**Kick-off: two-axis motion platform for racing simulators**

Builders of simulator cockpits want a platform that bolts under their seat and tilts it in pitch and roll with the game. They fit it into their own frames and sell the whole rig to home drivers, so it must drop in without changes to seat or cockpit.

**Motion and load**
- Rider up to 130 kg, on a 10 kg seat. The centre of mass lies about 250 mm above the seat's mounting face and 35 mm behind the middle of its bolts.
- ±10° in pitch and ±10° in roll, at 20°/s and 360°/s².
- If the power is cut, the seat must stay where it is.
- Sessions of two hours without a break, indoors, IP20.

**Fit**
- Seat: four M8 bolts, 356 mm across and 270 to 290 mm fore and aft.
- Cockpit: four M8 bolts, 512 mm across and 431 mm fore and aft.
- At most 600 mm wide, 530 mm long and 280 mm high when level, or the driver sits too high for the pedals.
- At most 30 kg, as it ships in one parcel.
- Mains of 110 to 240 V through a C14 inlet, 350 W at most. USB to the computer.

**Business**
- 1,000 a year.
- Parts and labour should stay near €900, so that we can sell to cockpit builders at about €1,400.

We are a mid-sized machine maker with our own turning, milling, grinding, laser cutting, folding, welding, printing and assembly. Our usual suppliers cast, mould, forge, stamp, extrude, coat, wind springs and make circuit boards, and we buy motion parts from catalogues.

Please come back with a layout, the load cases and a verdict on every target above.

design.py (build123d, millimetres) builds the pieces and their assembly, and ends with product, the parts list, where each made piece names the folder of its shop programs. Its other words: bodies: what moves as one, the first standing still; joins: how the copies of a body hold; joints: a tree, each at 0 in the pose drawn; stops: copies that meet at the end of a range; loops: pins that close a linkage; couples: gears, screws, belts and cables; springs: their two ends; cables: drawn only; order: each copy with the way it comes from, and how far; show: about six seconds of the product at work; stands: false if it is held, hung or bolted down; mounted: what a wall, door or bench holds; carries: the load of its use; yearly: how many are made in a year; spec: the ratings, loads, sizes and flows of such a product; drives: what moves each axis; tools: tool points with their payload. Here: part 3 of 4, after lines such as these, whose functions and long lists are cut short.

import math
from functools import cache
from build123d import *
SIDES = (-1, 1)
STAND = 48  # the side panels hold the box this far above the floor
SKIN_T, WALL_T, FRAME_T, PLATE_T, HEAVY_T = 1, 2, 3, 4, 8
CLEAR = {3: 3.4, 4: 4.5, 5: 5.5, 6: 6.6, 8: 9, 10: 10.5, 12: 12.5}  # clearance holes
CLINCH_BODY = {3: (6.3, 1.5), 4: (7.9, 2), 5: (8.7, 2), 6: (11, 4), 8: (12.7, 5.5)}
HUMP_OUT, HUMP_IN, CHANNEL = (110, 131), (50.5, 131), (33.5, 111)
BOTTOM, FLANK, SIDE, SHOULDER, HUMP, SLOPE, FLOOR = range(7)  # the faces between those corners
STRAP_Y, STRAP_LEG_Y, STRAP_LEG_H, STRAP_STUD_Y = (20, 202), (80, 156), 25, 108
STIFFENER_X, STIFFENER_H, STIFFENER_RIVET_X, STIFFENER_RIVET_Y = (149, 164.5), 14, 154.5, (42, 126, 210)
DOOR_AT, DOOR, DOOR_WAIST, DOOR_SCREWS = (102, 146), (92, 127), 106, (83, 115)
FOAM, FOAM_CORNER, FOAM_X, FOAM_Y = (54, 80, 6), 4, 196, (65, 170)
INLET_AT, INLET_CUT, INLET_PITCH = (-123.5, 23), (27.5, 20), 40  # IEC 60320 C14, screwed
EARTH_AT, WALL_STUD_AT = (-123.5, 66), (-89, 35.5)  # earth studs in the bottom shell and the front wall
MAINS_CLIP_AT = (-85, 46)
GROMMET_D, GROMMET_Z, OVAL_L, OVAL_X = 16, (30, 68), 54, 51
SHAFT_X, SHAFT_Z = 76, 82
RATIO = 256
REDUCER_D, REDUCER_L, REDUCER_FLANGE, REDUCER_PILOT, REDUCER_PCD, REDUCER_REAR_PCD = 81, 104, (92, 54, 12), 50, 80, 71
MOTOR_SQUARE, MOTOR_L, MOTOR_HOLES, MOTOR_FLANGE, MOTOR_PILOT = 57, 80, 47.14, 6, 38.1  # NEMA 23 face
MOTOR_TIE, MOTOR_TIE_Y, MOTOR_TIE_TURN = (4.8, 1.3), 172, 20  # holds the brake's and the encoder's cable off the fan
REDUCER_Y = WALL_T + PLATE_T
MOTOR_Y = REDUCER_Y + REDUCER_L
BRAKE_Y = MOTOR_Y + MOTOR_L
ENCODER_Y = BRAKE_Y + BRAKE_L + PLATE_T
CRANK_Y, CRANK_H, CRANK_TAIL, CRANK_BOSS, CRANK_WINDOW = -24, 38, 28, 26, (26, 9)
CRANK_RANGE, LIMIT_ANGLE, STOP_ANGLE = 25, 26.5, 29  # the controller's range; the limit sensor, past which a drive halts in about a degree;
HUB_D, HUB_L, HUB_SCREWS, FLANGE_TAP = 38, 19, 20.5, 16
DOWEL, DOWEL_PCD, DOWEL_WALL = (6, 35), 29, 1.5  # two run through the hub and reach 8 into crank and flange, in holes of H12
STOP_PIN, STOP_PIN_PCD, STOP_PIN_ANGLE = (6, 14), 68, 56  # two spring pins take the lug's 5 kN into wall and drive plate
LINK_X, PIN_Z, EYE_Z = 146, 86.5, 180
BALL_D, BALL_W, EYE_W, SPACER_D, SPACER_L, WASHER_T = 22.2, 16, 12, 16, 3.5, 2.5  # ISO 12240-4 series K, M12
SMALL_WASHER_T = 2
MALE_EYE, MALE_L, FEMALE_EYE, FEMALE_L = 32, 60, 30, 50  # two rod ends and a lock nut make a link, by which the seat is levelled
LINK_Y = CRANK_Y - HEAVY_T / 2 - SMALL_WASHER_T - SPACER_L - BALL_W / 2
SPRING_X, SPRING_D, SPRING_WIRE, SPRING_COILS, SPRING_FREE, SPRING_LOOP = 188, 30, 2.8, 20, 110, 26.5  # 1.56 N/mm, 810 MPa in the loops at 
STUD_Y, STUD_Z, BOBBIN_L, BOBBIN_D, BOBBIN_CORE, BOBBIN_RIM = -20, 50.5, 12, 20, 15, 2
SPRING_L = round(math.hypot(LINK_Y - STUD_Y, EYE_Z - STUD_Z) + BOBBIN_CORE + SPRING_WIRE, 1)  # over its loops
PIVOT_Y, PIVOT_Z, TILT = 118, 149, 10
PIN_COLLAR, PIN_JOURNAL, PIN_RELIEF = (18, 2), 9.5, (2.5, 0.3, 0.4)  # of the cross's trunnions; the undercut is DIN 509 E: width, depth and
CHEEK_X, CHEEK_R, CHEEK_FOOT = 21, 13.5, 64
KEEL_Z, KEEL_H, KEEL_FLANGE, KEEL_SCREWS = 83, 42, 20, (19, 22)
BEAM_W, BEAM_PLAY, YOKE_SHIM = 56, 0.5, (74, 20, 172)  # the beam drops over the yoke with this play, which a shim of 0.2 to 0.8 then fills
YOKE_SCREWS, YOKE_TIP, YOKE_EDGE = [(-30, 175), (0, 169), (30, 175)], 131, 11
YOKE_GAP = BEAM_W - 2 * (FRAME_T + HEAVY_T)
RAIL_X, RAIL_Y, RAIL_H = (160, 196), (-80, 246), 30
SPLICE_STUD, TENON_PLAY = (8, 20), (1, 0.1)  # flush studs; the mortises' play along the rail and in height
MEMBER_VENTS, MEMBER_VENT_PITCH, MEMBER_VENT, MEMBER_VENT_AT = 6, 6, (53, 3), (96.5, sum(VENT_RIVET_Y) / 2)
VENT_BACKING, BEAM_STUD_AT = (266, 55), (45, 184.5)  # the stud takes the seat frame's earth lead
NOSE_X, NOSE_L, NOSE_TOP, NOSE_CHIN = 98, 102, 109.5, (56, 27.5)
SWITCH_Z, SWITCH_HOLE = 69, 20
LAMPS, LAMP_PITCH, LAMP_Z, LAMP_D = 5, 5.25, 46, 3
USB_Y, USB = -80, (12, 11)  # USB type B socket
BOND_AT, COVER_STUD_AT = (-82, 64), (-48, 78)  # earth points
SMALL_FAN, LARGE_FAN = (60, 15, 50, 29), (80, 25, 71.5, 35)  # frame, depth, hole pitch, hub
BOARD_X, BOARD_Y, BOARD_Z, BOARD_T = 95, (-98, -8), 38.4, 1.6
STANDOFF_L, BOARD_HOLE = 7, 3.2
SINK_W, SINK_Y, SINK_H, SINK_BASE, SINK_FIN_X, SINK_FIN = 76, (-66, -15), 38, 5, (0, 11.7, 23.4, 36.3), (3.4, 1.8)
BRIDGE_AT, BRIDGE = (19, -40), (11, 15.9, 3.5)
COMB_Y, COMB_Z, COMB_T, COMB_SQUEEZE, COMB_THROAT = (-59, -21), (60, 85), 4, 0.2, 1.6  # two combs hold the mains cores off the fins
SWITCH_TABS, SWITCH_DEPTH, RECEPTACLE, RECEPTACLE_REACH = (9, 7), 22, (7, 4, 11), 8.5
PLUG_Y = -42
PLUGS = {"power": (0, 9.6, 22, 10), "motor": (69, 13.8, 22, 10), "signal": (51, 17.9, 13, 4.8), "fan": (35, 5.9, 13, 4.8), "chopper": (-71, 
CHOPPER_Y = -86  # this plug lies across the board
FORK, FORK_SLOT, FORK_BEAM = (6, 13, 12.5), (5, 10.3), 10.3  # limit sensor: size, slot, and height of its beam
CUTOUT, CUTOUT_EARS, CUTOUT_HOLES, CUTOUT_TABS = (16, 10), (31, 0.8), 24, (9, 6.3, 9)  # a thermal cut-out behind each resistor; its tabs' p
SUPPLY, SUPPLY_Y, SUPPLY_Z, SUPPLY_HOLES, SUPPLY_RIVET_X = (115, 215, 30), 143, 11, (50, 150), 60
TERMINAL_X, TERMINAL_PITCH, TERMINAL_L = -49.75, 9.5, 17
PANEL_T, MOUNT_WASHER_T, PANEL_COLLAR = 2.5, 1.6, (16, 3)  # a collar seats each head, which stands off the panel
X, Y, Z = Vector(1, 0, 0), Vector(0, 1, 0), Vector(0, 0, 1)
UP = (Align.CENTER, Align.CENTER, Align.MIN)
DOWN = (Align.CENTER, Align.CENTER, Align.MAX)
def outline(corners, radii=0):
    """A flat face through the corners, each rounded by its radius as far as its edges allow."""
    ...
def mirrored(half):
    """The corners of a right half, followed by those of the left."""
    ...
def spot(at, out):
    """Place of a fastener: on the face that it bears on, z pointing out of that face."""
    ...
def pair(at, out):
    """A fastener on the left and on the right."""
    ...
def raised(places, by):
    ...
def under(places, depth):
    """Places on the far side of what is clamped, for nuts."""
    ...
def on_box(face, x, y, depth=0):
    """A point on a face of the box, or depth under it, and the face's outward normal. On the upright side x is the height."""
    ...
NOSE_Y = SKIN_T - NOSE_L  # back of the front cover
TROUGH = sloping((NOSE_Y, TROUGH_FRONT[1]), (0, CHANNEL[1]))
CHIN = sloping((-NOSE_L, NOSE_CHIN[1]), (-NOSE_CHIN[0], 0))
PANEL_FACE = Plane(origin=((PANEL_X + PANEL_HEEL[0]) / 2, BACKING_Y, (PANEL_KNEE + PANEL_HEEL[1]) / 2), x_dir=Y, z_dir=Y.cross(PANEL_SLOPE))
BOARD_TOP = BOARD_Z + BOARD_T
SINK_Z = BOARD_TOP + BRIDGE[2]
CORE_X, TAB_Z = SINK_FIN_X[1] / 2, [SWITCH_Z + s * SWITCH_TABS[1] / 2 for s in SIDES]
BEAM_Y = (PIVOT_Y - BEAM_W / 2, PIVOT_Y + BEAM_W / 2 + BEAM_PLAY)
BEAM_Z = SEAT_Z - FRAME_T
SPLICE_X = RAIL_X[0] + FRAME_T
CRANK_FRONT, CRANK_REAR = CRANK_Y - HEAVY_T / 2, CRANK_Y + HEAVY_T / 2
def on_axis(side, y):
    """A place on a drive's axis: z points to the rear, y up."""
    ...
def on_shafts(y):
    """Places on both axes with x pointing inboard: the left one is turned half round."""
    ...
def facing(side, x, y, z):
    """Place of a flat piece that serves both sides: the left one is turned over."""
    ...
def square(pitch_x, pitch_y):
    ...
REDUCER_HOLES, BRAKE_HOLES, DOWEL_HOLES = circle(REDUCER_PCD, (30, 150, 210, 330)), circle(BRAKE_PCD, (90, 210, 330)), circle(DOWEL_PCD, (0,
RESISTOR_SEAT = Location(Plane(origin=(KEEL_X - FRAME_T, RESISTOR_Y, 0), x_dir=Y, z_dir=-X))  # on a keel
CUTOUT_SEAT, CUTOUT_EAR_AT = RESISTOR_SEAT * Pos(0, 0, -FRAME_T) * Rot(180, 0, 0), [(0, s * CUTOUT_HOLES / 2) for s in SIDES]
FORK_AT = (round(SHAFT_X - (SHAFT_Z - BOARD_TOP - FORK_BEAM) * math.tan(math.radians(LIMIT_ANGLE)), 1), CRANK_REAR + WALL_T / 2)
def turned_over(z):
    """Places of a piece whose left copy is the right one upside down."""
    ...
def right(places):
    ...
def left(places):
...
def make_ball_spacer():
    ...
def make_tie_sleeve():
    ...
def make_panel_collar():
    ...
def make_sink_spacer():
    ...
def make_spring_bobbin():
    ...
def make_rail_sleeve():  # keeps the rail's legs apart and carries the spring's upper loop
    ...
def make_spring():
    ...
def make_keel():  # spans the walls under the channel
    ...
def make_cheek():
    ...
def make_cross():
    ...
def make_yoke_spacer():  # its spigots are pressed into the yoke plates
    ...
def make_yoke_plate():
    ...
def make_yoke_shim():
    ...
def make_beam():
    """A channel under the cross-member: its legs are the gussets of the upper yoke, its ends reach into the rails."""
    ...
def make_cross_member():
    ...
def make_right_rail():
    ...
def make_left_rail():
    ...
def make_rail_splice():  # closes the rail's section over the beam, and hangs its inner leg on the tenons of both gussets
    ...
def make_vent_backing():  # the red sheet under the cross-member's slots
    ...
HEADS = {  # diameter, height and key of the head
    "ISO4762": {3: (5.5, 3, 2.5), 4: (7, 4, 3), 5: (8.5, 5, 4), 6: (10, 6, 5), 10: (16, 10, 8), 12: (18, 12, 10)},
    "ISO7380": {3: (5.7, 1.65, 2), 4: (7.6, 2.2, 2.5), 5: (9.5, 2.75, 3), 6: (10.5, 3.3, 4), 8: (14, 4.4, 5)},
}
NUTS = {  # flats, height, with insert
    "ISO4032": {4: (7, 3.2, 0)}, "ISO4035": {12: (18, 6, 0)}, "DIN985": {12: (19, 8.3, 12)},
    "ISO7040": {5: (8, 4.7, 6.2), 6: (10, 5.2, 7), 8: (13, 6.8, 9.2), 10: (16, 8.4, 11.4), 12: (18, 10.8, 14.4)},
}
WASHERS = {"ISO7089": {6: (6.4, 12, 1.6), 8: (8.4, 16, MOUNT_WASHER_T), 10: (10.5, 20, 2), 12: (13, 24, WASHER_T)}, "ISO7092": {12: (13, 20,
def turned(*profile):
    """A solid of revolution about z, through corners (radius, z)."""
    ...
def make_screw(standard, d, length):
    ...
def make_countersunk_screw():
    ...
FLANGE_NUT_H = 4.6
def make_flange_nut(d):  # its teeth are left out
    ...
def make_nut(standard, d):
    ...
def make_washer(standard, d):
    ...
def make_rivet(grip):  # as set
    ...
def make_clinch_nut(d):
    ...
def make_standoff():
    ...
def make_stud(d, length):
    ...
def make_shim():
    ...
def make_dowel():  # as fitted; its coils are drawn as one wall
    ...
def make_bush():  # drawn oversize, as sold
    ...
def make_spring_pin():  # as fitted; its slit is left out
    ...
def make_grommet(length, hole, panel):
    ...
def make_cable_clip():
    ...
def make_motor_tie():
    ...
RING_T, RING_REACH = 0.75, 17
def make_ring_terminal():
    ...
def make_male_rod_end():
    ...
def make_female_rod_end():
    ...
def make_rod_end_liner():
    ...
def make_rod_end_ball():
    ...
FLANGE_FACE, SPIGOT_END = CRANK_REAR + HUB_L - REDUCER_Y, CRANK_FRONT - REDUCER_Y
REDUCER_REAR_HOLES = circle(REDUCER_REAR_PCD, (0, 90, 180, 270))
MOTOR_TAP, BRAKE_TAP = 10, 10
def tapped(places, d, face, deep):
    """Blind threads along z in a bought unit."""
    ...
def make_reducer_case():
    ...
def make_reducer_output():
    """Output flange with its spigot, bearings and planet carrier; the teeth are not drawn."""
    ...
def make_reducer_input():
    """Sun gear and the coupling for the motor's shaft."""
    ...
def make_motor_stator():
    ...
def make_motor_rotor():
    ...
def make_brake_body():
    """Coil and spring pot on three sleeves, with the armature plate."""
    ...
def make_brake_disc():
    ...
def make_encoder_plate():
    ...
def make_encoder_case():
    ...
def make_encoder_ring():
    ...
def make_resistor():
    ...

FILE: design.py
def make_cutout():
    (d, tall), (ears, t), (pitch, wide, long) = CUTOUT, CUTOUT_EARS, CUTOUT_TABS
    with BuildPart() as cutout:
        with BuildSketch():
            SlotOverall(ears, ears - CUTOUT_HOLES, rotation=90)
            with Locations(CUTOUT_EAR_AT):
                Circle(3.2 / 2, mode=Mode.SUBTRACT)
        extrude(amount=t)
        Cylinder(d / 2, tall, align=UP)
        with Locations([(s * (pitch + long) / 2, 0, tall) for s in SIDES]):
            Box(long, wide, t, align=UP)
    return cutout.part


def make_limit_sensor():
    with BuildPart() as fork:
        Box(*FORK, align=UP)
        with Locations((0, 0, FORK[2])):
            Box(FORK[0], *FORK_SLOT, align=DOWN, mode=Mode.SUBTRACT)
    return fork.part


def make_fan_frame(size, depth, pitch, hub):
    with BuildPart() as frame:
        with BuildSketch():
            RectangleRounded(size, size, 4)
            Circle(size / 2 - 1.6, mode=Mode.SUBTRACT)
            with GridLocations(pitch, pitch, 2, 2):
                Circle(4.3 / 2, mode=Mode.SUBTRACT)
        extrude(amount=depth)
        with BuildSketch():
            Circle(hub / 2)
            Rectangle(size - 2, 4)
            Rectangle(4, size - 2)
        extrude(amount=2.5)
        turned((0, 2.5), (2, 2.5), (2, 6), (4, 6), (4, 8), (0, 8))
    return frame.part


def make_fan_rotor(size, depth, pitch, hub):
    low_z, high_z = 3, depth - 0.5
    with BuildPart() as rotor:
        turned((2.05, low_z), (hub / 2, low_z), (hub / 2, high_z - 1), (hub / 2 - 1, high_z), (0, high_z), (0, 8.1), (4.1, 8.1), (4.1, 5.9), (2.05, 5.9))
        with BuildPart(mode=Mode.PRIVATE) as blade:
            with Locations((size / 4 + hub / 4 - 3.5, 0, (low_z + high_z) / 2)):
                Box(size / 2 - hub / 2, 1.25 * (high_z - low_z - 2), 1, rotation=(45, 0, 0))
        with PolarLocations(0, 7):
            add(blade.part)
    return rotor.part


def make_supply():  # terminals at -y
    wide, long, tall = SUPPLY
    edge = TERMINAL_L - long / 2
    with BuildPart() as supply:
        Box(wide, long, 1.5, align=UP)
        with Locations((0, TERMINAL_L / 2)):
            Box(wide, long - TERMINAL_L, tall, align=UP)
        with Locations((TERMINAL_X + 4 * TERMINAL_PITCH, edge - 7.5)):
            Box(9 * TERMINAL_PITCH + 1.5, 15, tall - 13, align=UP)
            with GridLocations(TERMINAL_PITCH, 0, 10, 1):
                Box(1.5, 15, tall - 5, align=UP)
            with GridLocations(TERMINAL_PITCH, 0, 9, 1):
                Cylinder(3.3, tall - 10.5, align=UP)
        with BuildSketch(Plane.XY.offset(tall)):
            with Locations((0, -30)), GridLocations(0, 9, 1, 10):
                Rectangle(wide - 24, 4)
            with Locations((0, long / 2 - 38)):
                for r in (30, 23, 16):
                    Circle(r)
                    Circle(r - 4, mode=Mode.SUBTRACT)
        extrude(amount=-1, mode=Mode.SUBTRACT)
        tapped(square(*SUPPLY_HOLES), 4, 0, 5)
    return supply.part


INLET_PINS, INLET_DEPTH = {"live": (-7, -2), "neutral": (7, -2), "earth": (0, 2)}, 24  # IEC 60320 C14: from outside, with earth up, live is on the left


def make_inlet():
    with BuildPart() as inlet:
        with BuildSketch():
            RectangleRounded(31, 24, 2)
            add(outline([(25, -3), (25, 3), (15, 10), (-15, 10), (-25, 3), (-25, -3), (-15, -10), (15, -10)], 4))
        extrude(amount=3)
        with BuildSketch():
            RectangleRounded(INLET_CUT[0] - 0.4, INLET_CUT[1] - 0.4, 2.3)
        extrude(amount=8 - INLET_DEPTH)
        with BuildSketch(Plane.XY.offset(3)):
            add(outline(mirrored([(12.3, -8.3), (12.3, 3.3), (7.3, 8.3)])))
        extrude(amount=-16.5, mode=Mode.SUBTRACT)
        with Locations([(*at, -14) for at in INLET_PINS.values()]):
            Box(2, 4, 15.5, align=UP)
            Box(0.8, 4.8, INLET_DEPTH - 14, align=DOWN)
        with Locations([(s * INLET_PITCH / 2, 0, 3) for s in SIDES]):
            CounterSinkHole(CLEAR[3] / 2, 3.36, 3, counter_sink_angle=90)
    return inlet.part


def make_switch_body():
    r = SWITCH_HOLE / 2 - 0.15
    with BuildPart() as body:
        turned((0, -14), (r, -14), (r, 0), (11.5, 0), (11.5, 1.2), (10.5, 2), (0, 2))
        with BuildSketch(Plane.XZ):
            for s in SIDES:
                add(outline([(s * (r - 1), -SKIN_T), (s * (r + 0.6), -SKIN_T), (s * (r - 0.2), -12), (s * (r - 1), -12)]))
        extrude(amount=2, both=True)
        Sphere(8.5, mode=Mode.SUBTRACT)
        with Locations((0, 0, -14)), GridLocations(*SWITCH_TABS, 2, 2):
            Box(4.8, 0.8, SWITCH_DEPTH - 14, align=DOWN)
    return body.part


def make_switch_rocker():
    with BuildPart() as rocker:
        Sphere(8.4)
        with BuildSketch(Plane.YZ):
            add(outline([(-9, -4), (9, -4), (9, 4.6), (0, 2), (-9, 2)]))
        extrude(amount=9, both=True, mode=Mode.INTERSECT)
    return rocker.part


def make_receptacle():  # an insulated flag terminal: the tab enters along z, the core leaves along x
    wide, tall, long = RECEPTACLE
    with BuildPart() as receptacle:
        Box(wide, tall, long, align=UP)
        with Locations(Location((0, 0, long - tall / 2 - 0.3), (0, 90, 0))):
            Cylinder(tall / 2 - 0.1, RECEPTACLE_REACH, align=UP)
        Box(4.8, 0.78, long - tall + 0.2, align=UP, mode=Mode.SUBTRACT)
    return receptacle.part


def make_lamp_block():
    reach = NOSE_L + BOARD_Y[0] + 0.6
    with BuildPart() as block:
        with Locations((0, 4.5)):
            Box(LAMPS * LAMP_PITCH, 7, LAMP_Z - BOARD_TOP + 2.5, align=UP)
        with Locations([Location((x.position.X, 1, LAMP_Z - BOARD_TOP), (90, 0, 0)) for x in GridLocations(LAMP_PITCH, 0, LAMPS, 1)]):
            Cylinder(LAMP_D / 2, reach + 1, align=UP)
    return block.part


def make_usb_socket():  # mouth at +x
    with BuildPart() as socket:
        Box(16, *USB, align=(Align.MAX, Align.CENTER, Align.MIN))
        with BuildSketch(Plane.YZ):
            with Locations((0, USB[1] / 2)):
                add(outline(mirrored([(4.25, -3.9), (4.25, 2.3), (2.7, 3.9)])))
                Rectangle(5.6, 3.2, mode=Mode.SUBTRACT)
        extrude(amount=-9, mode=Mode.SUBTRACT)
    return socket.part


def make_bridge_chip():
    with BuildPart() as chip:
        Box(*BRIDGE, align=UP)
        Box(BRIDGE[0] + 3, 11.4, 0.4, align=UP)
    return chip.part


def make_plug(kind):
    """A keyed header with its mating plug, under the board; the wires leave at +y."""
    _, wide, long, tall = PLUGS[kind]
    with BuildPart() as plug:
        Box(wide, 0.6 * long, tall, align=(Align.CENTER, Align.MIN, Align.MAX))
        with Locations((0, 0, -0.4)):
            Box(wide - 0.8, long, tall - 0.8, align=(Align.CENTER, Align.MIN, Align.MAX))
        with Locations((0, 0.65 * long, 0.5 - tall)):
            Box(3.5, 0.5 * long, 2, align=DOWN)
    return plug.part


FAN_TERMINAL_AT, FAN_TERMINAL = (-24, -93), (8, 6.2, 8.5)


def make_fan_terminal():
    with BuildPart() as terminal:
        Box(*FAN_TERMINAL, align=UP)
        with Locations((0, 0, FAN_TERMINAL[2])), GridLocations(3.5, 0, 2, 1):
            Cylinder(1.2, 2, mode=Mode.SUBTRACT)
    return terminal.part


# ---------------------------------------------------------------- standard parts: designation and places

RIVET_LENGTH = {"3": 6, "3.5": 8, "4": 8}  # by the grip
BALL_STACK, CRANK_STACK = (BALL_W + SPACER_L + t for t in (WASHER_T, SMALL_WASHER_T))
STUD_STACK = BOBBIN_L + PLATE_T
RAIL_W = RAIL_X[1] - RAIL_X[0]
EARTH_RING_TURNS = (-90, 0, 90, 180)
EARTH_RINGS = [Pos(*EARTH_AT, SKIN_T + k * RING_T) * Rot(0, 0, turn) for k, turn in enumerate(EARTH_RING_TURNS)]
BOND_RING = Location(Plane(origin=(WALL_T - NOSE_X, *BOND_AT), x_dir=Z, z_dir=X))
COVER_RING = Location(Plane(origin=(COVER_STUD_AT[0], NOSE_Y, COVER_STUD_AT[1]), x_dir=-X, z_dir=Y))
WALL_RING = Location(Plane(origin=(WALL_STUD_AT[0], WALL_T, WALL_STUD_AT[1]), x_dir=-X, z_dir=Y))
STRAP_RING = Pos(0, STRAP_STUD_Y, CHANNEL[1] - SKIN_T) * Rot(0, 0, 90)
BEAM_RING = Location(Plane(origin=(BEAM_STUD_AT[0], BEAM_Y[1], BEAM_STUD_AT[1]), x_dir=-X, z_dir=Y))
RINGS = [*EARTH_RINGS, BOND_RING, COVER_RING, WALL_RING, STRAP_RING, BEAM_RING]
CLIPS = [*under(NOSE_CLIP_SCREW, SKIN_T), Pos(*MAINS_CLIP_AT, SKIN_T) * Rot(0, 0, 90)]
TIE_WASHER_T = WASHERS["ISO7089"][6][2]
PIVOT = Pos(0, PIVOT_Y, PIVOT_Z)
HARDWARE = {
    "Front rivet": ("rivet 3", FRONT_RIVETS),
    "Rear rivet": ("rivet 3", REAR_RIVETS),
    "Bulkhead rivet": ("rivet 3", MID_RIVETS),
    "Strap rivet": ("rivet 3", STRAP_RIVETS),
    "Stiffener rivet": ("rivet 3", STIFFENER_RIVETS),
    "Supply rivet": ("rivet 3", SUPPLY_RIVETS),
    "Panel rivet": ("rivet 3.5", PANEL_RIVETS),
    "Mount rivet": ("rivet 3", sum(MOUNT_RIVETS, [])),
    "Front mount nut": ("CLINCH M8", under(MOUNTS[0], SKIN_T + WALL_T)),
    "Middle mount nut": ("CLINCH M8", under(MOUNTS[1], SKIN_T + WALL_T)),
    "Rear mount nut": ("CLINCH M8", under(MOUNTS[2], SKIN_T + WALL_T)),
    "Panel screw": ("ISO7380 M8x20", raised(PANEL_SCREWS, PANEL_COLLAR[1])),
    "Panel washer": ("ISO7089 M8", sum(MOUNTS, [])),
    "Drive plate screw": ("ISO7380 M5x16", PLATE_SCREWS),
    "Drive plate nut": ("ISO7040 M5", under(PLATE_SCREWS, WALL_T + PLATE_T)),
    "Reducer screw": ("ISO4762 M6x16", REDUCER_SCREWS),
    "Stop screw": ("ISO4762 M6x25", STOP_SCREWS),
    "Motor screw": ("ISO4762 M4x12", MOTOR_SCREWS),
    "Bulkhead screw": ("ISO4762 M5x10", BULKHEAD_SCREWS),
    "Brake screw": ("ISO4762 M3x35", BRAKE_SCREWS),
    "Encoder screw": ("ISO4762 M3x6", ENCODER_SCREWS),
    "Crank screw": ("ISO4762 M6x40", CRANK_SCREWS),
    "Flag screw": ("ISO4762 M3x6", FLAG_FIXINGS),
    "Bracket screw": ("ISO7380 M8x25", BRACKET_SCREWS),
    "Bracket nut": ("ISO7040 M8", under(BRACKET_SCREWS, 2 * PLATE_T + WALL_T)),
    "Front keel screw": ("ISO7380 M6x10", KEEL_FRONT_SCREWS),
    "Rear keel screw": ("ISO7380 M6x10", KEEL_REAR_SCREWS),
    "Keel clinch nut": ("CLINCH M6", under(KEEL_FIXINGS, WALL_T + FRAME_T)),
    "Cheek screw": ("ISO7380 M6x10", CHEEK_FIXINGS),
    "Strap screw": ("ISO7380 M6x25", STRAP_SCREWS),
    "Strap nut": ("ISO7040 M6", under(STRAP_SCREWS, FRAME_T + HEAVY_T + WALL_T)),
    "Strap stud": ("STUD M4x10", under(STRAP_STUD, 0)),
    "Strap stud nut": ("serrated M4", under(STRAP_STUD, WALL_T + RING_T)),
    "Resistor screw": ("ISO4762 M3x6", RESISTOR_SCREWS),
    "Cut-out screw": ("ISO4762 M3x6", CUTOUT_SCREWS),
    "Tie screw": ("ISO4762 M6x70", raised(TIE_SCREW, TIE_WASHER_T)),
    "Tie washer": ("ISO7089 M6", TIE_SCREW),
    "Tie nut": ("ISO7040 M6", under(TIE_SCREW, 2 * (CHEEK_X + HEAVY_T))),
    "Inlet screw": ("ISO10642 M3x8", INLET_SCREWS),
    "Inlet clinch nut": ("CLINCH M3", under(INLET_SCREWS, 3 + WALL_T)),
    "Earth stud": ("STUD M4x12", under(EARTH_STUD, 0)),
    "Earth nut": ("serrated M4", under(EARTH_STUD, SKIN_T + len(EARTH_RINGS) * RING_T)),
    "Bond screw": ("ISO7380 M4x8", BOND_SCREW),
    "Bond nut": ("serrated M4", under(BOND_SCREW, WALL_T + RING_T)),
    "Cover stud": ("STUD M4x8", under(COVER_STUD, 0)),
    "Cover stud nut": ("serrated M4", under(COVER_STUD, SKIN_T + RING_T)),
    "Wall stud": ("STUD M4x8", under(WALL_STUD, 0)),
    "Wall stud nut": ("serrated M4", under(WALL_STUD, WALL_T + RING_T)),
    "Supply screw": ("ISO7380 M4x6", SUPPLY_SCREWS),
    "Door screw": ("ISO7380 M4x6", DOOR_FIXINGS),
    "Door clinch nut": ("CLINCH M4", under(DOOR_FIXINGS, 2 * SKIN_T)),
    "Fan stud": ("STUD M4x30", under(FAN_STUDS, 0)),
    "Fan nut": ("ISO4032 M4", under(FAN_STUDS, SKIN_T + LARGE_FAN[1])),
    "Cover screw": ("ISO7380 M4x6", COVER_SCREWS + TROUGH_SCREWS),
    "Trough clinch nut": ("CLINCH M4", under(TROUGH_SCREWS, 2 * SKIN_T)),
    "Nose top screw": ("ISO7380 M4x6", HUMP_FRONT_SCREWS + HUMP_REAR_SCREWS),
    "Nose tray screw": ("ISO7380 M4x6", CHIN_SCREWS + TONGUE_SCREWS),
    "Shutter screw": ("ISO7380 M4x6", SHUTTER_SCREW),
    "Shutter clinch nut": ("CLINCH M4", under(SHUTTER_SCREW, SKIN_T + WALL_T)),
    "Nose screw": ("ISO7380 M4x6", NOSE_SCREWS),
    "Wall clinch nut": ("CLINCH M4", under(NOSE_SCREWS, 2 * WALL_T) + under(HUMP_REAR_SCREWS + TONGUE_SCREWS, SKIN_T + WALL_T)),
    "Side clinch nut": ("CLINCH M4", under(COVER_SCREWS + HUMP_FRONT_SCREWS + CHIN_SCREWS, SKIN_T + WALL_T)),
    "Board tray screw": ("ISO7380 M4x6", TRAY_SCREWS),
    "Tray clinch nut": ("CLINCH M4", under(TRAY_SCREWS, 2 * WALL_T)),
    "Nose fan screw": ("ISO7380 M4x20", NOSE_FAN_SCREWS),
    "Nose fan nut": ("ISO4032 M4", under(NOSE_FAN_SCREWS, SKIN_T + SMALL_FAN[1])),
    "Clip screw": ("ISO7380 M4x10", NOSE_CLIP_SCREW),
    "Clip stud": ("STUD M4x10", under(CLIP_STUD, 0)),
    "Clip nut": ("ISO4032 M4", raised(CLIPS, CLIP_T)),
    "Board screw": ("ISO7380 M3x6", BOARD_FIXINGS),
    "Sink screw": ("ISO4762 M3x16", SINK_FIXINGS),
    "Standoff": (f"STANDOFF M3x{STANDOFF_L}", STANDOFFS),
    "Yoke screw": ("ISO4762 M6x70", YOKE_FIXINGS),
    "Yoke nut": ("ISO7040 M6", under(YOKE_FIXINGS, BEAM_W + BEAM_PLAY)),
    "Yoke tip screw": ("ISO4762 M5x10", YOKE_TIP_SCREWS),
    "Beam stud": ("STUD M4x10", under(BEAM_STUD, 0)),
    "Beam stud nut": ("serrated M4", under(BEAM_STUD, FRAME_T + RING_T)),
    "Member screw": ("ISO7380 M5x10", MEMBER_SCREWS),
    "Beam clinch nut": ("CLINCH M5", under(MEMBER_SCREWS, 2 * FRAME_T)),
    "Member rear screw": ("ISO7380 M6x16", MEMBER_REAR_SCREWS),
    "Member rear nut": ("ISO7040 M6", under(MEMBER_REAR_SCREWS, 2 * FRAME_T)),
    "Member bolt": ("ISO7380 M8x25", MEMBER_BOLTS),
    "Member nut": ("ISO7040 M8", under(MEMBER_BOLTS, 2 * FRAME_T + PLATE_T)),
    "Rail stud": ("STUD M{}x{}".format(*SPLICE_STUD), under(SPLICE_STUDS, 0)),
    "Rail stud nut": ("ISO7040 M8", under(SPLICE_STUDS, FRAME_T + PLATE_T)),
    "Rail side screw": ("ISO7380 M5x16", RAIL_SIDE_FIXINGS),
    "Rail side nut": ("ISO7040 M5", under(RAIL_SIDE_FIXINGS, 2 * FRAME_T)),
    "Rail top screw": ("ISO7380 M5x16", RAIL_TOP_FIXINGS),
    "Rail top nut": ("ISO7040 M5", under(RAIL_TOP_FIXINGS, 2 * FRAME_T)),
    "Member rivet": ("rivet 4", VENT_RIVETS),
    "Crank pin": ("ISO4762 M12x45", CRANK_PINS),
    "Crank pin washer": ("ISO7092 M12", raised(CRANK_PINS, -CRANK_STACK)),
    "Crank pin nut": ("DIN985 M12", under(CRANK_PINS, CRANK_STACK + HEAVY_T)),
    "Rail pin": ("ISO4762 M12x80", RAIL_PINS),
    "Inner rail washer": ("ISO7089 M12", raised(RAIL_PINS, -BALL_STACK)),
    "Outer rail washer": ("ISO7089 M12", under(RAIL_PINS, BALL_STACK + RAIL_W)),
    "Rail pin nut": ("ISO7040 M12", under(RAIL_PINS, BALL_STACK + RAIL_W + WASHER_T)),
    "Link lock nut": ("ISO4035 M12", pair((LINK_X, LINK_Y, PIN_Z + FEMALE_L), Z)),
    "Spring stud": ("ISO4762 M10x35", SPRING_STUDS),
    "Spring stud washer": ("ISO7089 M10", under(SPRING_STUDS, STUD_STACK)),
    "Spring stud nut": ("ISO7040 M10", under(SPRING_STUDS, STUD_STACK + WASHERS["ISO7089"][10][2])),
}


@cache
def make_standard_part(designation):
    kind, size = designation.split()
    numbers = [float(n) for n in size.lstrip("M").split("x")]
    if kind in HEADS:
        return make_screw(kind, *numbers)
    if kind in NUTS:
        return make_nut(kind, *numbers)
    if kind in WASHERS:
        return make_washer(kind, *numbers)
    if kind in ("ISO10642", "STANDOFF"):
        return make_standoff() if kind == "STANDOFF" else make_countersunk_screw()
    makers = {"rivet": make_rivet, "STUD": make_stud, "CLINCH": make_clinch_nut, "serrated": make_flange_nut}
    return makers[kind](*numbers)


BOX = Pos(0, 0, STAND)


def placed(piece, places):
    return [BOX * place * piece for place in places]


def hardware(name):
    designation, places = HARDWARE[name]
    return placed(make_standard_part(designation), places)


def on_both_axes(y):
    return [on_axis(s, y) for s in SIDES]


def shoulder_pad(side, y):
    at, out = on_box(SHOULDER, FOAM_X, y, SKIN_T)
    return Location(Plane(origin=(side * at.X, y, at.Z), x_dir=Y.cross(Vector(side * out.X, 0, out.Z)), z_dir=(side * out.X, 0, out.Z)))


LOWER_EYES, UPPER_EYES = ([Pos(s * LINK_X, LINK_Y, z) for s in SIDES] for z in (PIN_Z, EYE_Z))
SPRING_FEET, SPRING_HEADS = ([Vector(s * SPRING_X, y, z) for s in SIDES] for y, z in ((STUD_Y, STUD_Z), (LINK_Y, EYE_Z)))
SPRING_WAY = (SPRING_HEADS[0] - SPRING_FEET[0]).normalized()
SPRING_START = [(foot + head - SPRING_WAY * SPRING_L) / 2 for foot, head in zip(SPRING_FEET, SPRING_HEADS)]
SWITCH = Location(Plane(origin=(0, -NOSE_L, SWITCH_Z), x_dir=X, z_dir=-Y))
RECEPTACLE_Y = SWITCH_DEPTH - NOSE_L - RECEPTACLE[2] + RECEPTACLE[1]
RECEPTACLES = [Location(Plane(origin=(s * SWITCH_TABS[0] / 2, RECEPTACLE_Y, z), x_dir=X * s, z_dir=Y)) for z in TAB_Z for s in SIDES]
DOOR_FANS = [Pos(s * DOOR_AT[0], DOOR_AT[1], 0) for s in SIDES]
SMALL_FAN_PLACE = NOSE_FAN * Pos(0, 0, -SKIN_T - SMALL_FAN[1])
YOKE_Y = [PIVOT_Y + s * (YOKE_GAP + HEAVY_T) / 2 for s in SIDES]

if __name__ == "__main__":
    assembly = Compound(
        children=[
            BOX * make_front_wall(),  # Front wall-1
            BOX * make_rear_wall(),  # Rear wall-1
            BOX * make_left_bulkhead(),  # Left bulkhead-1
            BOX * make_right_bulkhead(),  # Right bulkhead-1
            BOX * make_bottom_shell(),  # Bottom shell-1
            BOX * make_left_cover(),  # Left cover-1
            BOX * make_right_cover(),  # Right cover-1
            BOX * make_seam_strap(),  # Seam strap-1
            *placed(make_stiffener(), [facing(s, 0, STIFFENER_RIVET_Y[1], 0) for s in SIDES]),  # Stiffener
            *placed(make_supply_bracket(), [Pos(0, y, 0) for y in SUPPLY_BRACKET_Y]),  # Supply bracket
            *placed(make_fan_door(), DOOR_FANS),  # Fan door
            *placed(make_foam_pad(), [shoulder_pad(s, y) for y in FOAM_Y for s in SIDES]),  # Foam pad
            *placed(make_drive_plate(), [facing(s, 0, WALL_T + PLATE_T / 2, 0) for s in SIDES]),  # Drive plate
            *placed(make_spring_bracket(), turned_over(STUD_Z)),  # Spring bracket
            BOX * make_left_panel(),  # Left panel-1
            BOX * make_right_panel(),  # Right panel-1
            *placed(make_backing_plate(), [Location(Plane(origin=p.position, x_dir=Y, z_dir=p.z_axis.direction)) * Pos(0, 0, -PANEL_T) for p in pair(PANEL_FACE.origin, PANEL_FACE.z_dir)]),  # Backing plate
            *placed(make_panel_collar(), PANEL_SCREWS),  # Panel collar
            BOX * make_left_nose_side(),  # Left nose side-1
            BOX * make_right_nose_side(),  # Right nose side-1
            BOX * make_nose_top(),  # Nose top-1
            BOX * make_nose_tray(),  # Nose tray-1
            BOX * Location(Plane(origin=SHUTTER_SCREW[0].position, x_dir=X, z_dir=CHIN.z_dir)) * Pos(0, 0, SKIN_T) * make_shutter(),  # Shutter-1
            BOX * make_front_cover(),  # Front cover-1
            BOX * make_board_tray(),  # Board tray-1
            BOX * Pos(0, 0, BOARD_Z) * make_board(),  # Board-1
            BOX * Pos(0, 0, SINK_Z) * make_heat_sink(),  # Heat sink-1
            *placed(make_cable_comb(), [Pos(0, y, 0) for y in COMB_Y]),  # Cable comb
            *placed(make_sink_spacer(), raised(SINK_FIXINGS, BOARD_TOP - SINK_Z - SINK_BASE)),  # Sink spacer
            *placed(make_encoder_plate(), on_both_axes(ENCODER_Y)),  # Encoder plate
            *placed(make_crank(), [facing(s, SHAFT_X, CRANK_Y, SHAFT_Z) for s in SIDES]),  # Crank
            *placed(make_crank_hub(), on_shafts(CRANK_REAR)),  # Crank hub
            *placed(make_stop_plate(), on_shafts(-HEAVY_T)),  # Stop plate
            *placed(make_zero_flag(), [facing(s, SHAFT_X, CRANK_REAR + WALL_T / 2, SHAFT_Z) for s in SIDES]),  # Zero flag
            *placed(make_ball_spacer(), under(CRANK_PINS + RAIL_PINS, BALL_W)),  # Ball spacer

            *placed(make_rail_sleeve(), under(RAIL_PINS, BALL_STACK + FRAME_T)),  # Rail sleeve
            *placed(make_spring_bobbin(), under(SPRING_STUDS, 0)),  # Spring bobbin
            *placed(make_spring(), [Location(Plane(origin=at, x_dir=X.cross(SPRING_WAY), z_dir=SPRING_WAY)) for at in SPRING_START]),  # Spring
            *placed(make_keel(), turned_over(KEEL_Z)),  # Keel
            *placed(make_cheek(), [Pos(s * (CHEEK_X + HEAVY_T / 2), 0, 0) for s in SIDES]),  # Cheek
            *placed(make_tie_sleeve(), under(TIE_SCREW, HEAVY_T)),  # Tie sleeve
            BOX * PIVOT * make_cross(),  # Cross-1
            *placed(make_yoke_plate(), [Pos(0, y, 0) for y in YOKE_Y]),  # Yoke plate
            *placed(make_yoke_spacer(), [spot((x, PIVOT_Y, z), Y) for x, z in YOKE_SCREWS]),  # Yoke spacer
            BOX * Pos(0, BEAM_Y[1] - FRAME_T, 0) * make_yoke_shim(),  # Yoke shim-1
            BOX * make_beam(),  # Beam-1
            BOX * make_cross_member(),  # Cross-member-1
            BOX * make_left_rail(),  # Left rail-1
            BOX * make_right_rail(),  # Right rail-1
            *placed(make_rail_splice(), [Pos(s * (SPLICE_X + PLATE_T / 2), 0, 0) for s in SIDES]),  # Rail splice
            BOX * Pos(0, MEMBER_VENT_AT[1], BEAM_Z) * make_vent_backing(),  # Vent backing-1
            *placed(make_reducer_case(), on_both_axes(REDUCER_Y)),  # Reducer case
            *placed(make_reducer_output(), on_shafts(REDUCER_Y)),  # Reducer output
            *placed(make_reducer_input(), on_both_axes(REDUCER_Y)),  # Reducer input
            *placed(make_motor_stator(), on_both_axes(MOTOR_Y)),  # Motor stator
            *placed(make_motor_rotor(), on_both_axes(MOTOR_Y)),  # Motor rotor
            *placed(make_brake_body(), on_both_axes(BRAKE_Y)),  # Brake body
            *placed(make_brake_disc(), on_both_axes(BRAKE_Y)),  # Brake disc
            *placed(make_encoder_case(), on_both_axes(ENCODER_Y)),  # Encoder case
            *placed(make_encoder_ring(), on_both_axes(ENCODER_Y)),  # Encoder ring
            *placed(make_spring_pin(), STOP_PINS),  # Stop pin
            *placed(make_dowel(), DOWELS),  # Crank dowel
            *placed(make_female_rod_end(), [eye * Rot(0, 180, 0) for eye in LOWER_EYES]),  # Lower rod end
            *placed(make_rod_end_liner(), LOWER_EYES),  # Lower liner
            *placed(make_rod_end_ball(), [eye * Rot(90, 0, 0) for eye in LOWER_EYES]),  # Lower ball
            *placed(make_male_rod_end(), [eye * Rot(0, 0, 90) for eye in UPPER_EYES]),  # Upper rod end
            *placed(make_rod_end_liner(), [eye * Rot(0, 0, 90) for eye in UPPER_EYES]),  # Upper liner
            *placed(make_rod_end_ball(), [eye * Rot(0, 90, 0) for eye in UPPER_EYES]),  # Upper ball
            *placed(make_bush(), pair((CHEEK_X, PIVOT_Y, PIVOT_Z), -X)),  # Pitch bush
            *placed(make_bush(), [spot((0, y - s * HEAVY_T / 2, PIVOT_Z), -Y * s) for s, y in zip(SIDES, YOKE_Y)]),  # Roll bush
            *placed(make_shim(), raised(PITCH_PINS, PIN_COLLAR[1])),  # Pitch shim
            *placed(make_shim(), raised(ROLL_PINS, PIN_COLLAR[1])),  # Roll shim
            *placed(make_resistor(), [keel * RESISTOR_SEAT for keel in turned_over(KEEL_Z)]),  # Chopper resistor
            *placed(make_cutout(), [keel * CUTOUT_SEAT for keel in turned_over(KEEL_Z)]),  # Thermal cut-out
            *placed(make_limit_sensor(), [Pos(s * FORK_AT[0], FORK_AT[1], BOARD_TOP) for s in SIDES]),  # Limit sensor
            *placed(make_fan_frame(*LARGE_FAN), DOOR_FANS),  # Door fan
            *placed(make_fan_rotor(*LARGE_FAN), DOOR_FANS),  # Door fan rotor
            BOX * SMALL_FAN_PLACE * make_fan_frame(*SMALL_FAN),  # Nose fan-1
            BOX * SMALL_FAN_PLACE * make_fan_rotor(*SMALL_FAN),  # Nose fan rotor-1
            BOX * Pos(0, SUPPLY_Y, SUPPLY_Z) * make_supply(),  # Power supply-1
            BOX * INLET * make_inlet(),  # Mains inlet-1
            BOX * SWITCH * make_switch_body(),  # Switch-1
            BOX * SWITCH * make_switch_rocker(),  # Switch rocker-1
            *placed(make_receptacle(), RECEPTACLES),  # Switch receptacle
            BOX * Pos(0, BOARD_Y[0], BOARD_TOP) * make_lamp_block(),  # Lamp block-1
            BOX * Pos(NOSE_X - 0.5, USB_Y, BOARD_TOP) * make_usb_socket(),  # USB socket-1
            BOX * Pos(*FAN_TERMINAL_AT, BOARD_TOP) * make_fan_terminal(),  # Fan terminal-1
            *placed(make_bridge_chip(), [Pos(s * BRIDGE_AT[0], BRIDGE_AT[1], BOARD_TOP) for s in SIDES]),  # Bridge chip
            BOX * Pos(0, PLUG_Y, BOARD_Z) * make_plug("power"),  # Power plug-1
            *placed(make_plug("motor"), [Pos(s * PLUGS["motor"][0], PLUG_Y, BOARD_Z) for s in SIDES]),  # Motor plug
            *placed(make_plug("signal"), [Pos(s * PLUGS["signal"][0], PLUG_Y, BOARD_Z) for s in SIDES]),  # Signal plug
            *placed(make_plug("fan"), [Pos(s * PLUGS["fan"][0], PLUG_Y, BOARD_Z) for s in SIDES]),  # Fan plug
            BOX * Pos(PLUGS["chopper"][0], CHOPPER_Y, BOARD_Z) * Rot(0, 0, -90) * make_plug("chopper"),  # Chopper plug-1
            *placed(make_grommet(GROMMET_D, GROMMET_D, WALL_T), WALL_GROMMETS),  # Grommet
            *placed(make_grommet(OVAL_L, GROMMET_D, WALL_T), [Location(Plane(origin=(s * OVAL_X, 0, GROMMET_Z[0]), x_dir=X, z_dir=-Y)) for s in SIDES]),  # Oval grommet
            *placed(make_cable_clip(), CLIPS),  # Cable clip
            *placed(make_motor_tie(), [on_axis(s, MOTOR_TIE_Y) * Rot(0, 0, s * MOTOR_TIE_TURN) for s in SIDES]),  # Motor tie
            *placed(make_ring_terminal(), RINGS),  # Ring terminal
            *hardware("Front rivet"),  # Front rivet
            *hardware("Rear rivet"),  # Rear rivet
            *hardware("Bulkhead rivet"),  # Bulkhead rivet
            *hardware("Strap rivet"),  # Strap rivet
            *hardware("Stiffener rivet"),  # Stiffener rivet
            *hardware("Supply rivet"),  # Supply rivet
            *hardware("Panel rivet"),  # Panel rivet
            *hardware("Mount rivet"),  # Mount rivet
            *hardware("Front mount nut"),  # Front mount nut
            *hardware("Middle mount nut"),  # Middle mount nut
            *hardware("Rear mount nut"),  # Rear mount nut
            *hardware("Panel screw"),  # Panel screw
            *hardware("Panel washer"),  # Panel washer
            *hardware("Drive plate screw"),  # Drive plate screw
            *hardware("Drive plate nut"),  # Drive plate nut
            *hardware("Reducer screw"),  # Reducer screw
            *hardware("Stop screw"),  # Stop screw
            *hardware("Motor screw"),  # Motor screw
            *hardware("Bulkhead screw"),  # Bulkhead screw
            *hardware("Brake screw"),  # Brake screw
            *hardware("Encoder screw"),  # Encoder screw
            *hardware("Crank screw"),  # Crank screw
            *hardware("Flag screw"),  # Flag screw
            *hardware("Bracket screw"),  # Bracket screw
            *hardware("Bracket nut"),  # Bracket nut
            *hardware("Front keel screw"),  # Front keel screw
            *hardware("Rear keel screw"),  # Rear keel screw
            *hardware("Keel clinch nut"),  # Keel clinch nut
            *hardware("Cheek screw"),  # Cheek screw
            *hardware("Strap screw"),  # Strap screw
            *hardware("Strap nut"),  # Strap nut
            *hardware("Strap stud"),  # Strap stud
            *hardware("Strap stud nut"),  # Strap stud nut
            *hardware("Resistor screw"),  # Resistor screw
            *hardware("Cut-out screw"),  # Cut-out screw
            *hardware("Tie screw"),  # Tie screw
            *hardware("Tie washer"),  # Tie washer
            *hardware("Tie nut"),  # Tie nut
            *hardware("Inlet screw"),  # Inlet screw
            *hardware("Inlet clinch nut"),  # Inlet clinch nut
            *hardware("Earth stud"),  # Earth stud
            *hardware("Earth nut"),  # Earth nut
            *hardware("Bond screw"),  # Bond screw
            *hardware("Bond nut"),  # Bond nut
            *hardware("Cover stud"),  # Cover stud
            *hardware("Cover stud nut"),  # Cover stud nut
            *hardware("Wall stud"),  # Wall stud
            *hardware("Wall stud nut"),  # Wall stud nut
            *hardware("Supply screw"),  # Supply screw
            *hardware("Door screw"),  # Door screw
            *hardware("Door clinch nut"),  # Door clinch nut
            *hardware("Fan stud"),  # Fan stud
            *hardware("Fan nut"),  # Fan nut
            *hardware("Cover screw"),  # Cover screw
            *hardware("Trough clinch nut"),  # Trough clinch nut
            *hardware("Nose top screw"),  # Nose top screw
            *hardware("Nose tray screw"),  # Nose tray screw
            *hardware("Shutter screw"),  # Shutter screw
            *hardware("Shutter clinch nut"),  # Shutter clinch nut
            *hardware("Nose screw"),  # Nose screw
            *hardware("Wall clinch nut"),  # Wall clinch nut
            *hardware("Side clinch nut"),  # Side clinch nut
            *hardware("Board tray screw"),  # Board tray screw
            *hardware("Tray clinch nut"),  # Tray clinch nut
            *hardware("Nose fan screw"),  # Nose fan screw
            *hardware("Nose fan nut"),  # Nose fan nut
            *hardware("Clip screw"),  # Clip screw
            *hardware("Clip stud"),  # Clip stud
            *hardware("Clip nut"),  # Clip nut
            *hardware("Board screw"),  # Board screw
            *hardware("Sink screw"),  # Sink screw
            *hardware("Standoff"),  # Standoff
            *hardware("Yoke screw"),  # Yoke screw
            *hardware("Yoke nut"),  # Yoke nut
            *hardware("Yoke tip screw"),  # Yoke tip screw
            *hardware("Beam stud"),  # Beam stud
            *hardware("Beam stud nut"),  # Beam stud nut
            *hardware("Member screw"),  # Member screw
            *hardware("Beam clinch nut"),  # Beam clinch nut
            *hardware("Member rear screw"),  # Member rear screw
            *hardware("Member rear nut"),  # Member rear nut
            *hardware("Member bolt"),  # Member bolt
            *hardware("Member nut"),  # Member nut
            *hardware("Rail stud"),  # Rail stud
            *hardware("Rail stud nut"),  # Rail stud nut
            *hardware("Rail side screw"),  # Rail side screw
            *hardware("Rail side nut"),  # Rail side nut
            *hardware("Rail top screw"),  # Rail top screw
            *hardware("Rail top nut"),  # Rail top nut
            *hardware("Member rivet"),  # Member rivet
            *hardware("Crank pin"),  # Crank pin
            *hardware("Crank pin washer"),  # Crank pin washer
            *hardware("Crank pin nut"),  # Crank pin nut
            *hardware("Rail pin"),  # Rail pin
            *hardware("Inner rail washer"),  # Inner rail washer
            *hardware("Outer rail washer"),  # Outer rail washer
            *hardware("Rail pin nut"),  # Rail pin nut
            *hardware("Link lock nut"),  # Link lock nut
            *hardware("Spring stud"),  # Spring stud
            *hardware("Spring stud washer"),  # Spring stud washer
            *hardware("Spring stud nut"),  # Spring stud nut
        ]
    )


# ---------------------------------------------------------------- product


def xyz(*at):
    """A point of the box in the product's frame."""
    return [round(v, 3) for v in Vector(*at) + Z * STAND]


def way(*v):
    return [round(c, 4) + 0.0 for c in Vector(*v).normalized()]


def copies(name, count=2):
    return [f"{name}-{k + 1}" for k in range(count)]


def one(side, *names):
    """The left or the right copy of pieces that come in pairs."""
    return [f"{name}-{1 if side < 0 else 2}" for name in names]


def fixings(name, among=None):
    """The copies of a standard part: all of them, or those at the places that among picks."""
    places = HARDWARE[name][1]
    return [f"{name}-{k + 1}" for k, p in enumerate(places) if among is None or p in among(places)]


def on_side(side):
    return right if side > 0 else left


def put(names, direction=None, travel=30):
    names = [names] if isinstance(names, str) else names
    return {"put": names} if direction is None else {"put": names, "from": way(direction), "travel": travel}


def fasten(*names, among=None, sense=1):
    """Steps that bring in standard parts along their own axes, one step for each direction."""
    steps = {}
    for name in names:
        designation, places = HARDWARE[name]
        travel = 2 + make_standard_part(designation).bounding_box().size.Z
        for copy in fixings(name, among):
            out = places[int(copy.rpartition("-")[2]) - 1].z_axis.direction * sense
            steps.setdefault((name, *way(out)), put([], out, round(travel)))["put"].append(copy)
    return list(steps.values())


def steer(names, *moves):
    """A step of several straight moves, counted from the place outward."""
    return {"put": [names] if isinstance(names, str) else names, "path": [list(move) for move in moves]}


def group(name, *steps):
    return {"group": name, "steps": list(steps)}


def made(name, material, finish):
    return {name: {"folder": name.lower().replace(" ", "_").replace("-", "_"), "material": material, "finish": finish}}


def bought(name, material, finish, grams, **more):
    return {"bought": name, "material": material, "finish": finish, "grams": grams, **more}


def threads(places, d, pitch, face, deep):
    return [{"male": False, "d": d, "pitch": pitch, "from": [x, y, face], "to": [x, y, face + deep]} for x, y in places]


def standard(name, designation):
    kind, size = designation.split()
    if kind == "rivet":
        return bought(f"blind rivet ISO 15979 3.2 x {RIVET_LENGTH[size]}, dome head, black steel", "steel", "blackened steel", 0.7, set=True)
    if kind == "serrated":
        return bought(f"serrated flange nut {size}, class 8, zinc plated", "steel", "zinc steel", 1.46, threads=threads([(0, 0)], 4, 0.7, 0, FLANGE_NUT_H))
    if kind == "DIN985":
        return bought(f"low nylon-insert nut DIN 985 {size}, class 8, zinc plated", "steel", "zinc steel", 17, threads=threads([(0, 0)], 12, 1.75, 0, NUTS[kind][12][1]))
    if kind == "ISO7092":
        return bought(f"small washer ISO 7092 {size}, 300 HV", "steel", "zinc steel", 2.85)
    if designation == "CLINCH M8":
        return bought("self-clinching nut M8 for 2 mm sheet, 10.5 mm hole, zinc plated", "steel", "zinc steel", 3.5, threads=threads([(0, 0)], 8, 1.25, -0.9, CLINCH_BODY[8][1] + 0.9))
    if name == "Rail stud":
        thread = {"male": True, "d": SPLICE_STUD[0], "pitch": 1.25, "from": [0, 0, FRAME_T], "to": [0, 0, SPLICE_STUD[1]]}
        return bought(f"self-clinching flush-head stud {size}, for an 8 mm hole", "steel", BLACK, 7.9, threads=[thread])
    dark = name in ("Reducer screw", "Stop screw") or kind == "ISO7380" and name != "Panel screw"
    return {"bought": designation, "finish": BLACK if kind == "STUD" else "blackened steel" if dark else "zinc steel"}


def cable(d, finish, *points):
    """Points as (x, y, z, direction), on the base unless a body's name comes first."""
    points = [p if isinstance(p[0], str) else ("base", *p) for p in points]
    return {"d": d, "finish": finish, "through": [[body, xyz(x, y, z), way(to)] for body, x, y, z, to in points]}


def both_cables(d, finish, *points):
    def mirror_point(s, *p):
        *body, x, y, z, to = p
        return (*body, s * x, y, z, (s * Vector(to).X, Vector(to).Y, Vector(to).Z))

    return [cable(d, finish, *(mirror_point(s, *p) for p in points)) for s in SIDES]


HANDS = {-1: "left", 1: "right"}
SHEET, PLATE, BAR, BLACK = "steel DC01", "mild steel S235", "free-cutting steel 11SMnPb30", "black paint"
MADE = {
    (SHEET, BLACK): "Front wall, Rear wall, Left bulkhead, Right bulkhead, Bottom shell, Left cover, Right cover, Seam strap, Stiffener, Fan door, Left nose side, "
    "Right nose side, Nose top, Nose tray, Shutter, Front cover, Board tray",
    (SHEET, "zinc steel"): "Supply bracket, Yoke shim",
    (SHEET, "dark grey paint"): "Backing plate",
    (SHEET, "#e8dcb4 paint"): "Zero flag",
    (PLATE, BLACK): "Drive plate, Spring bracket, Left panel, Right panel, Keel, Cheek, Yoke plate",
    ("structural steel S355", BLACK): "Crank, Beam, Cross-member, Left rail, Right rail, Rail splice",
    (PLATE, "zinc steel"): "Stop plate, Encoder plate",
    (SHEET, "#d0321e paint"): "Vent backing",
    ("alloy steel 42CrMo4", "zinc steel"): "Rail sleeve",
    ("alloy steel 42CrMo4", "blackened steel"): "Crank hub",
    ("alloy steel 42CrMo4", "steel"): "Cross",
    (BAR, "zinc steel"): "Panel collar, Sink spacer, Spring bobbin",
    (BAR, "blackened steel"): "Ball spacer, Tie sleeve, Yoke spacer",
    ("spring steel", "zinc steel"): "Spring",
    ("aluminium 6063-T6", "aluminium"): "Heat sink",
    ("foam", "dark grey foam"): "Foam pad",
    ("silicone", "grey rubber"): "Cable comb",
    ("FR4", "red plastic"): "Board",
}
REDUCER = (
    f"planetary reducer {RATIO}:1 with output flange, {REDUCER_D} mm, three stages, 85 % efficient, 120 N m, 240 N m in an emergency stop, "
    "on taper rollers 32008 for 250 N m of tilt, sealed and greased"
)
MOTOR = "brushless motor 57 mm, 24 V 125 W, 3000 rpm, 0.4 N m at 7 A, with thermistor, shaft at both ends"
BRAKE = "spring-applied brake 0.5 N m, 24 V, bore 6, 46 x 25"  # it slips at about 150 N m on the crank, within what the reducer bears
ENCODER = "magnetic shaft encoder 28 mm, 256 lines and three commutation tracks, 5 V"
MALE_END, FEMALE_END = f"brass-lined rod end, male M12, series K head, long shank {MALE_L}", "brass-lined rod end PHS12, female M12"
DOOR_FAN, FRONT_FAN = "fan 80 x 80 x 25, 24 V 2.4 W", "fan 60 x 60 x 15, 24 V 1.7 W"
MAINS_SWITCH = "round rocker switch, double pole, 250 V 6 A, 20 mm hole"
BOUGHT = {
    "Reducer case": bought(REDUCER, "steel", "dark grey paint", 1330, threads=threads(REDUCER_HOLES, 6, 1, 0, REDUCER_FLANGE[2]) + threads(square(MOTOR_HOLES, MOTOR_HOLES), 4, 0.7, REDUCER_L, -MOTOR_TAP) + threads(REDUCER_REAR_HOLES, 5, 0.8, REDUCER_L, -MOTOR_TAP)),
    "Reducer output": bought(REDUCER, "steel", "bronze", 1740, threads=threads(square(HUB_SCREWS, HUB_SCREWS), 6, 1, FLANGE_FACE, FLANGE_TAP)),
    "Reducer input": bought(REDUCER, "steel", "steel", 50),
    "Motor stator": bought(MOTOR, "steel", "black paint", 720, threads=threads(BRAKE_HOLES, 3, 0.5, MOTOR_L, -BRAKE_TAP)),
    "Motor rotor": bought(MOTOR, "steel", "steel", 300),
    "Brake body": bought(BRAKE, "steel", "zinc steel", 177),
    "Brake disc": bought(BRAKE, "steel", "dark grey plastic", 13),
    "Encoder case": bought(ENCODER, "PA6-GF30", "black plastic", 12),
    "Encoder ring": bought(ENCODER, "steel", "steel", 8),
    "Stop pin": bought(f"slotted spring pin {STOP_PIN[0]} x {STOP_PIN[1]}, ISO 8752", "spring steel", "blackened steel", 1.9),
    "Crank dowel": bought(f"coiled spring pin {DOWEL[0]} x {DOWEL[1]}, heavy duty, ISO 8748", "spring steel", "blackened steel", 5.8),
    "Lower rod end": bought(FEMALE_END, "steel", "chrome", 71, threads=threads([(0, 0)], 12, 1.75, -FEMALE_L, 22)),
    "Lower liner": bought(FEMALE_END, "brass", "brass", 10),
    "Lower ball": bought(FEMALE_END, "bearing steel 100Cr6", "chrome", 26),
    "Upper rod end": bought(MALE_END, "steel", "chrome", 62, threads=[{"male": True, "d": 12, "pitch": 1.75, "from": [0, 0, -MALE_L], "to": [0, 0, -21]}]),
    "Upper liner": bought(MALE_END, "brass", "brass", 10),
    "Upper ball": bought(MALE_END, "bearing steel 100Cr6", "chrome", 26),
    "Pitch bush": bought("flanged composite bush 12 x 14 x 9, flange 20", "steel", "bronze", 4),
    "Roll bush": bought("flanged composite bush 12 x 14 x 9, flange 20", "steel", "bronze", 4),
    "Pitch shim": bought("shim ring 12 x 18 x 0.5, steel, DIN 988", "steel", "steel", 0.56),
    "Roll shim": bought("shim ring 12 x 18 x 0.5, steel, DIN 988", "steel", "steel", 0.56),
    "Chopper resistor": bought("wirewound resistor in an aluminium case, 1.5 ohm 50 W", "aluminium 6063-T6", "brass", 32),
    "Thermal cut-out": bought("bimetal thermal cut-out KSD301, opens at 100 C, 10 A at 30 V DC", "bakelite", "black plastic", 4.5),
    "Limit sensor": bought("slotted optical switch, 5 mm slot, LED and phototransistor", "PC", "black plastic", 0.9),
    "Door fan": bought(DOOR_FAN, "PBT-GF30", "black plastic", 43.5),
    "Door fan rotor": bought(DOOR_FAN, "PBT-GF30", "black plastic", 30),
    "Nose fan": bought(FRONT_FAN, "PBT-GF30", "black plastic", 24.4),
    "Nose fan rotor": bought(FRONT_FAN, "PBT-GF30", "black plastic", 16.8),
    "Power supply": bought("enclosed power supply 24 V 350 W, 14.6 A, 215 x 115 x 30, input 110-240 V with fuse", "aluminium 5052-H32", "aluminium", 760, threads=threads(square(*SUPPLY_HOLES), 4, 0.7, 0, 5)),
    "Mains inlet": bought("IEC appliance inlet C14, 10 A, screwed, 4.8 mm tabs", "PA6 V0", "black plastic", 12),
    "Switch": bought(MAINS_SWITCH, "PA6 V0", "black plastic", 4.1),
    "Switch rocker": bought(MAINS_SWITCH, "PA6 V0", "black plastic", 1.6),
    "Switch receptacle": bought("fully insulated flag receptacle for a 4.8 x 0.8 tab, crimped", "PA6 V0", "blue plastic", 0.6),
    "Lamp block": bought("right-angle LED indicator array, 5 x 3 mm, green and yellow, 2 V 10 mA", "PA6 V0", "#7ac81e plastic", 2),
    "USB socket": bought("USB type B socket, right angle", "brass", "nickel", 4),
    "Fan terminal": bought("screw terminal block, 2 poles, 3.5 mm", "PA6 V0", "green plastic", 1),
    "Bridge chip": bought("three-phase bridge DRV8332, 50 V 8 A, HSSOP-36", "epoxy", "black plastic", 2),
    "Power plug": bought("keyed connector pair 4.2 mm, 4 poles, high-current contacts, 13 A a pole", "PA6 V0", "white plastic", 5),
    "Motor plug": bought("keyed connector pair 4.2 mm, 6 poles, high-current contacts, 13 A a pole", "PA6 V0", "white plastic", 7),
    "Signal plug": bought("keyed connector pair 2 mm, 8 poles, 2 A a pole", "PA6 V0", "white plastic", 1.2),
    "Fan plug": bought("keyed connector pair 2 mm, 2 poles, 2 A a pole", "PA6 V0", "white plastic", 0.4),
    "Chopper plug": bought("keyed connector pair 4.2 mm, 2 poles, high-current contacts, 13 A a pole", "PA6 V0", "white plastic", 3),
    "Grommet": bought("slim open grommet, 16 mm hole, 12 mm bore, 2 mm panel", "rubber", "black rubber", 1),
    "Oval grommet": bought("oval rubber grommet for a 54 x 16 mm slot, 2 mm panel", "rubber", "black rubber", 4),
    "Cable clip": bought("nylon P-clip for 6 mm cable", "PA6", "black plastic", 0.8),
    "Motor tie": bought("nylon cable tie, 4.8 wide and 250 long, drawn round motor and cables", "PA66", "black plastic", 1.75),
    "Ring terminal": bought("crimp ring terminal M4, red", "copper", "tin", 0.6),
}

BODIES = {"base": []}
JOINTS = [  # each of the two reaches its range with the other level; within the cranks' range they share the travel
    {"name": "pitch", "type": "hinge", "on": "base", "moves": "cross", "at": xyz(0, PIVOT_Y, PIVOT_Z), "axis": way(X), "range": [-TILT, TILT]},
    {"name": "roll", "type": "hinge", "on": "cross", "moves": "seat", "at": xyz(0, PIVOT_Y, PIVOT_Z), "axis": way(Y), "range": [-TILT, TILT]},
]
BODIES["cross"] = ["Cross-1", *copies("Pitch shim"), *copies("Roll shim")]
BODIES["seat"] = [
    "Beam-1", "Yoke shim-1", "Cross-member-1", "Vent backing-1", "Left rail-1", "Right rail-1", "Ball spacer-3", "Ball spacer-4", "Ring terminal-9", *copies("Yoke spacer", 3),
    *(copy for name in ("Yoke plate", "Roll bush", "Rail splice", "Rail sleeve", "Upper ball") for copy in copies(name)),
    *(copy for name in HARDWARE if name.startswith(("Yoke", "Beam", "Member", "Rail")) or name.endswith("rail washer") for copy in fixings(name)),
]
CLINCHED = {
    "Earth stud": "Bottom shell-1", "Door clinch nut": "Bottom shell-1", "Cover stud": "Front cover-1", "Trough clinch nut": "Nose top-1", "Shutter clinch nut": "Shutter-1",
    "Wall stud": "Front wall-1", "Wall clinch nut": "Front wall-1", "Inlet clinch nut": "Front wall-1", "Standoff": "Board tray-1", "Tray clinch nut": "Board tray-1",
    "Clip stud": "Bottom shell-1", "Front mount nut": "Front wall-1", "Rear mount nut": "Rear wall-1", "Strap stud": "Seam strap-1", "Beam stud": "Beam-1", "Beam clinch nut": "Beam-1",
}
JOINS = [
    ["Switch-1", "Front cover-1", "snap"],
    *([copy, "Switch-1", "press"] for copy in copies("Switch receptacle", 4)),
    *([comb, "Heat sink-1", "clamp"] for comb in copies("Cable comb")),
    *([copy, sheet, "press"] for name, sheet in CLINCHED.items() for copy in fixings(name)),
    *([f"{name}-1", "Board-1", "solder"] for name in ("Lamp block", "USB socket", "Fan terminal", "Power plug", "Chopper plug")),
    *([spacer, plate, "press"] for spacer in copies("Yoke spacer", 3) for plate in copies("Yoke plate")),
]
LOOPS, COUPLES, DRIVES, SPRINGS, STOPS = [], [], [], [], []
for side, hand in HANDS.items():
    crank, rotor, link, fan = (f"{hand} {name}" for name in ("crank", "rotor", "link", "fan"))
    dowels = copies("Crank dowel", 4)[side > 0 :: 2]
    shaft = {"type": "hinge", "on": "base", "at": xyz(side * SHAFT_X, CRANK_Y, SHAFT_Z), "axis": way(-Y * side)}
    BODIES[crank] = one(side, "Crank", "Crank hub", "Zero flag", "Reducer output", "Crank pin", "Crank pin washer", "Crank pin nut", "Ball spacer", "Lower ball")
    BODIES[crank] += fixings("Crank screw", on_side(side)) + fixings("Flag screw", on_side(side)) + dowels
    BODIES[rotor] = one(side, "Motor rotor", "Reducer input", "Brake disc", "Encoder ring")
    BODIES[link] = one(side, "Lower rod end", "Lower liner", "Upper rod end", "Upper liner", "Link lock nut")
    BODIES[fan] = one(side, "Door fan rotor")
    JOINTS += [
        {"name": crank, "moves": crank, **shaft, "range": [-CRANK_RANGE, CRANK_RANGE]},
        {"name": rotor, "moves": rotor, **shaft},
        {"name": link, "type": "ball", "on": crank, "moves": link, "at": xyz(side * LINK_X, LINK_Y, PIN_Z), "axis": way(Y), "range": {"tilt": [-13, 13], "lean": [-13, 13], "turn": [-35, 35]}},
        {"name": fan, "type": "hinge", "on": "base", "moves": fan, "at": xyz(side * DOOR_AT[0], DOOR_AT[1], 0), "axis": way(Z)},
    ]
    LOOPS.append({"between": [link, "seat"], "type": "ball", "at": xyz(side * LINK_X, LINK_Y, EYE_Z), "axis": way(X)})
    COUPLES.append({"follows": rotor, "drive": crank, "ratio": RATIO, "between": one(side, "Reducer input", "Reducer output"), "unit": True})
    DRIVES.append({"joint": crank, "by": one(side, "Motor stator", "Motor rotor"), "rated": 70, "peak": 120, "speed": 70, "brake": True})
    STOPS += [{"joint": crank, "at": s * STOP_ANGLE, "between": one(side, "Crank hub", "Stop plate")} for s in SIDES]
    SPRINGS.append({"copy": one(side, "Spring")[0], "from": ["base", xyz(SPRING_START[side > 0])], "to": ["seat", xyz(SPRING_START[side > 0] + SPRING_WAY * SPRING_L)]})
    JOINS += [[*one(side, *names), "press"] for names in (("Pitch bush", "Cheek"), ("Roll bush", "Yoke plate"))]
    JOINS += [[dowel, seat, "press"] for dowel in dowels for seat in one(side, "Crank", "Crank hub", "Reducer output")]
    JOINS += [[pin, plate, "press"] for pin in copies("Stop pin", 4)[side > 0 :: 2] for plate in one(side, "Stop plate", "Drive plate")]
    for name, sheet in (("Fan stud", *one(side, "Fan door")), ("Keel clinch nut", *one(side, "Keel")), ("Side clinch nut", f"{hand.title()} nose side-1"), ("Middle mount nut", f"{hand.title()} bulkhead-1"), ("Rail stud", f"{hand.title()} rail-1")):
        JOINS += [[copy, sheet, "press"] for copy in fixings(name, on_side(side))]
    JOINS.append([*one(side, "Motor tie", "Motor stator"), "tie"])
    JOINS += [[copy, "Board-1", "solder"] for copy in one(side, "Bridge chip", "Motor plug", "Signal plug", "Fan plug", "Limit sensor")]
    JOINS += [[copy, f"{hand.title()} cover-1", "glue"] for copy in copies("Foam pad", 4)[side > 0 :: 2]]
BODIES |= {"nose fan": ["Nose fan rotor-1"], "rocker": ["Switch rocker-1"]}
JOINTS += [
    {"name": "nose fan", "type": "hinge", "on": "base", "moves": "nose fan", "at": xyz(NOSE_FAN.position), "axis": way(TROUGH.z_dir)},
    {"name": "mains switch", "type": "hinge", "on": "base", "moves": "rocker", "at": xyz(SWITCH.position), "axis": way(-X), "range": [0, 20], "holds_by": ["Switch rocker-1", "Switch-1"]},
]
